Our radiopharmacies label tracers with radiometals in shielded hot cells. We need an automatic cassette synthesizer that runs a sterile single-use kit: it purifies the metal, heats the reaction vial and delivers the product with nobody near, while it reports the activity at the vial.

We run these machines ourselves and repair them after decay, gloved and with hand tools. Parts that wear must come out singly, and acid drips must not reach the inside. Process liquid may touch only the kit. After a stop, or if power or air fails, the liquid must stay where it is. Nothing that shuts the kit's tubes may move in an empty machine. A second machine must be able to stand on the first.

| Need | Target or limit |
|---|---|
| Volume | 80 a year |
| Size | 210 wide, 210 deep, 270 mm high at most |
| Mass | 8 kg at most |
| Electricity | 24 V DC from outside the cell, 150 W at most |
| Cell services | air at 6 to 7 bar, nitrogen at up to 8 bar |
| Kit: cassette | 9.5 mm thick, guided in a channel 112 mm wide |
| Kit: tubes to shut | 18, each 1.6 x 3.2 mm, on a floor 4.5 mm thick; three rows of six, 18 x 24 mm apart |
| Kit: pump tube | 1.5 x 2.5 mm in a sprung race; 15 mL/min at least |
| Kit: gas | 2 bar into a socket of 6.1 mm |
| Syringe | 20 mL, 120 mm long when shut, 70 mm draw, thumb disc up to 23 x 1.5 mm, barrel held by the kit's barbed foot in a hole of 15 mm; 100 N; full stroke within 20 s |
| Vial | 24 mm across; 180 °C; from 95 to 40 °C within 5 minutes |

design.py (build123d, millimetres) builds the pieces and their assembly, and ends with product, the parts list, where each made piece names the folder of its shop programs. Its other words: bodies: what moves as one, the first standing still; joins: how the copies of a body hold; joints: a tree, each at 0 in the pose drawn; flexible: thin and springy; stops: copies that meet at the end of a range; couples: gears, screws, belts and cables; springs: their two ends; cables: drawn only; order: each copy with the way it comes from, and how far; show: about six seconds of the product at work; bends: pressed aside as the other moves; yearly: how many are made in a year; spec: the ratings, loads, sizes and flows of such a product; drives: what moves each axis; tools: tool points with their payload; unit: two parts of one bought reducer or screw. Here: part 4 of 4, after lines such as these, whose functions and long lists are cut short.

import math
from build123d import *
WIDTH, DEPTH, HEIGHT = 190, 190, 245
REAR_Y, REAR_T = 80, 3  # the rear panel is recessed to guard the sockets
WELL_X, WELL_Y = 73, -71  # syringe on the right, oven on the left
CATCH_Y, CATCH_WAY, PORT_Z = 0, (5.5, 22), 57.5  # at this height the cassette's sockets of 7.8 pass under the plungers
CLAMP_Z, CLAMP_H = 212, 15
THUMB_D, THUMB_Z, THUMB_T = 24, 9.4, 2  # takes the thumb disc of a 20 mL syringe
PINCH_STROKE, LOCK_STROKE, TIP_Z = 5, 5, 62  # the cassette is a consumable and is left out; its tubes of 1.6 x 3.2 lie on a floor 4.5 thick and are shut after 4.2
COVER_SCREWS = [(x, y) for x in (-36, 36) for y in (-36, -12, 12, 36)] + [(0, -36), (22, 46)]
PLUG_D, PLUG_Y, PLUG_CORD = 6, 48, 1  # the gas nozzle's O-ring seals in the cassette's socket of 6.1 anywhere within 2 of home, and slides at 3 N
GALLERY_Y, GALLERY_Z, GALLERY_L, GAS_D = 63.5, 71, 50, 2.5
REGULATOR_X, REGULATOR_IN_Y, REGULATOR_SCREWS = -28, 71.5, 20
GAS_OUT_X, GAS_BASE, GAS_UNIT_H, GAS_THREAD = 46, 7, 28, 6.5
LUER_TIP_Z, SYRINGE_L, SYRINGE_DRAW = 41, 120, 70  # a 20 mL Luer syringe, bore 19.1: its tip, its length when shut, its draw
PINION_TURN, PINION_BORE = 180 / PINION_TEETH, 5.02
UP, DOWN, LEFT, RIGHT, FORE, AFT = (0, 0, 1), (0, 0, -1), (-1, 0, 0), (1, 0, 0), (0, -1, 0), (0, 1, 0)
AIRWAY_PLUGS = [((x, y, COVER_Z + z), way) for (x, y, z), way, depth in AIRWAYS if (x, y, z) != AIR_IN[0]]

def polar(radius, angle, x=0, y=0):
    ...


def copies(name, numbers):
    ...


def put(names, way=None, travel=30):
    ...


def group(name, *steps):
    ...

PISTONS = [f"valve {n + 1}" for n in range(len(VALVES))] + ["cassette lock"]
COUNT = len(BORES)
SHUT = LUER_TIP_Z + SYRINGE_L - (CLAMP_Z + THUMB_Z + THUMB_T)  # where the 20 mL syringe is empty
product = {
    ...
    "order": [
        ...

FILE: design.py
        group("valves", put("Valve block-1"), put(copies("Rod wiper", COUNT), UP), put(copies("Guide bush", COUNT), UP), put(copies("Return spring", COUNT), UP),
              *[put(f"@piston {n + 1}", UP, 40) for n in range(COUNT)],
              group("cover", put("Valve cover-1"), *[put(f"Airway plug-{n + 1}", way) for n, (mouth, way) in enumerate(AIRWAY_PLUGS)], put("Air elbow-1", LEFT)),
              put(copies("Cylinder seal", COUNT), UP), put("@cover", UP), put(copies("Cover screw", len(COVER_SCREWS)), UP), put(copies("Board post", 4), UP),
              put(copies("Pilot valve", COUNT), UP), put(copies("Pilot screw", 2 * COUNT), UP),
              group("valve board", put("Valve board-1"), put(copies("Pilot socket", COUNT), UP)), put("@valve board", UP), put(copies("Valve board screw", 4), UP)),
        put("@valves", UP, 70), put(copies("Block screw", 4), UP, 70),
        group("spindle", put("Thrust block-1"), put("Preload ring-1", UP), put(["Screw bearing outer-2", "Screw bearing inner-2"], UP), put(["Screw bearing outer-1", "Screw bearing inner-1"], UP),
              put("Load cell-1", UP), put("Cell plate-1", UP), put(copies("Cell plate screw", 2), UP), put("Buffer-1", UP), put("Lead screw-1", UP, 40), put("Bearing nut-1", DOWN), put("Lead nut-1", UP, 50)),
        group("syringe drive", put("Column-1"), put("Thrust dowel-1", FORE), put("Rail-1", FORE), put(copies("Rail screw", 7), FORE), put("Rail block-1", UP, 50),
              put("Carriage-1", FORE), put(copies("Carriage screw", 4), FORE, 60), put("Home magnet-1", AFT, 6), put("Home switch-1", AFT), put("Sensor nut-1", AFT),
              put("@spindle", FORE, 70), put(copies("Thrust block screw", 2), AFT), put(copies("Nut screw", 2), UP),
              group("top", put("Top block-1"), put("Drive dowel-4", UP), put("Buffer-2", DOWN)), put("@top", UP), put(copies("Top block screw", 2), UP),
              put(["Screw bearing outer-3", "Screw bearing inner-3"], UP)),
        put("@syringe drive", UP, 90), put(copies("Column bolt", 3), DOWN, 40),
        group("syringe motor", put(["Syringe motor-1", "Syringe motor shaft-1"]), put("Motor plate-1", UP), put(copies("Syringe motor screw", 4), UP), put("Coupling-1", UP), put("Coupling screw-1", RIGHT)),
        put("@syringe motor", DOWN, 50), put(copies("Motor plate screw", 2), DOWN, 55), put("Coupling screw-2", RIGHT),
        group("pump motor", put(["Pump motor-1", "Pump motor shaft-1"]), put("Pump pinion-1", DOWN), put("Pinion screw-1", (*polar(1, PINION_TURN), 0))),
        group("pump drive", put("Pump housing-1"), put(["Pump bearing outer-1", "Pump bearing inner-1"], DOWN), put("Outer spacer-1", DOWN), put("Bearing spacer-1", DOWN),
              put(["Pump bearing outer-2", "Pump bearing inner-2"], DOWN), put("Bearing retainer-1", DOWN), put(copies("Retainer screw", 2), DOWN),
              put("@pump motor", UP), put(copies("Pump motor screw", 4), DOWN), put("Index sensor-1", UP), put("Sensor nut-2", UP)),
        put("@pump drive", DOWN, 40), put(copies("Housing bolt", 2), DOWN), put("Pump seal-1", UP, 12), put("Pump shaft-1", UP, 50),
        group("wheel", put("Pump wheel-1"), put("Index magnet-1", UP)), put("@wheel", DOWN), put("Wheel washer-1", DOWN), put("Wheel screw-1", DOWN),
        group("rotor", put("Rotor cap-1"), put(copies("Roller", 3), DOWN), put(copies("Roller screw", 3), DOWN)),
        put("@rotor", UP, 12), put("Rotor screw-1", UP),
        group("front", put("Front panel-1"), put("Status lens-1", AFT), put("Lip strip-1", AFT), put("Light board-1", AFT), put(copies("Light board screw", 2), AFT)),
        put("@front", FORE, 60), put(copies("Panel bolt", 2), DOWN, 45), put(copies("Stay", 2), AFT), put(copies("Stay", (3, 4)), AFT), put(copies("Stay end", 2), AFT),
        put("Plunger clamp-1", RIGHT, 40), put(copies("Clamp screw", 3), RIGHT), put("Clamp detent-1", LEFT),
        group("oven", put("Oven cup-1"), put(["Heater-1", "Oven sensor-1"], AFT), put(copies("Probe screw", 2), RIGHT), put("Thermal cut-out-1", RIGHT), put(copies("Cut-out screw", 2), RIGHT),
              put("Oven jacket-1", LEFT), put("Jacket screw-1", FORE), put("Jacket screw-2", AFT), put(copies("Oven spacer", 3), UP)),
        group("collar", put("Oven collar-1"), put("Collar seal-1", UP)), put("@collar", DOWN), put("@oven", DOWN, 40), put(copies("Oven screw", 3), DOWN),
        group("detector", put("Detector clamp-1"), put(["Detector shield-1", "Radiation detector-1"], AFT, 40), put("Detector screw-1", DOWN), put("Jet nozzle-1", FORE), put("Air fitting-1", AFT)),
        put("@detector", DOWN, 40), put(copies("Detector bolt", 2), DOWN, 45),
        group("air", put("Air block-1"), put("Check valve-2", UP), put("Supply valve-1", UP), put(copies("Supply valve screw", 2), UP),
              put("Air sensor-1", RIGHT), put(["Air fitting-2", "Release button-1"], AFT), put(["Air fitting-3", "Cooling valve-1"], FORE)),
        group("rear", put("Rear panel-1"), put(copies("Clinch standoff", 6), AFT), put("@air", FORE), put(copies("Air block screw", 2), AFT),
              put(["Power socket-1", "Ethernet socket-1", "Signal socket-1", *copies("Detector socket", 2)], AFT), put(copies("Socket nut", 5), FORE),
              put("Controller board-1", FORE), put(copies("Controller screw", 6), FORE)),
        put("@rear", AFT, 50), put(copies("Rear screw", 4) + copies("Stay screw", 2), AFT), put("Cable grommet-1", UP, 12),
        put(copies("Post", 4), DOWN), group("fascia", put("Fascia-1"), put("Fascia seal-1", UP)), put("@fascia", DOWN, 45), put("Base plate-1", DOWN), put(copies("Base screw", 6), DOWN), put(copies("Foot", 4), DOWN),
        put(copies("Shell shim", 2), LEFT), put(copies("Shell shim", (3, 4)), RIGHT), put("Side gasket-1", LEFT), put("Side gasket-2", RIGHT),
        group("shell", put("Right shell-1"), put("Left shell-1", LEFT)), put("@shell", AFT, DEPTH + 5),
        put(copies("Side screw", 2), LEFT), put(copies("Side screw", (3, 4)), RIGHT)],
    "show": [
        {"move": {"cassette lock": LOCK_STROKE, **{body: PINCH_STROKE for body in PISTONS[:-1]}}, "seconds": 0.6},
        {"light": True, "move": {"valve 6": 0, "valve 12": 0, "syringe": SHUT}, "seconds": 1.8},
        {"move": {"valve 6": PINCH_STROKE, "valve 3": 0, "valve 4": 0, "pump": 720}, "seconds": 1.6, "steady": True},
        {"move": {"valve 1": 0, "syringe": SHUT + SYRINGE_DRAW, "pump": 1080}, "seconds": 1.6},
        {"move": {"syringe": 0, **{body: 0 for body in PISTONS}}, "seconds": 0.5}],
    "spec": {
        "size": [WIDTH, DEPTH, HEIGHT],
        "grams": 6000,
        "volts": 24, "watts": 150,
        "hot": {"Heater-1": 200},
        "flows": [{"of": "nitrogen", "bar": 2, "in": [REGULATOR_X, REAR_Y + 8, GALLERY_Z], "out": [GAS_OUT_X, PLUG_Y + 1, PORT_Z], "bore": 1.5}],
        "loads": [{"on": "Plunger clamp-1", "newtons": 100, "way": [0, 0, 1], "at": [WELL_X, WELL_Y, CLAMP_Z + THUMB_Z + THUMB_T]}, {"in": "Valve block-1", "bar": 7}]},
}
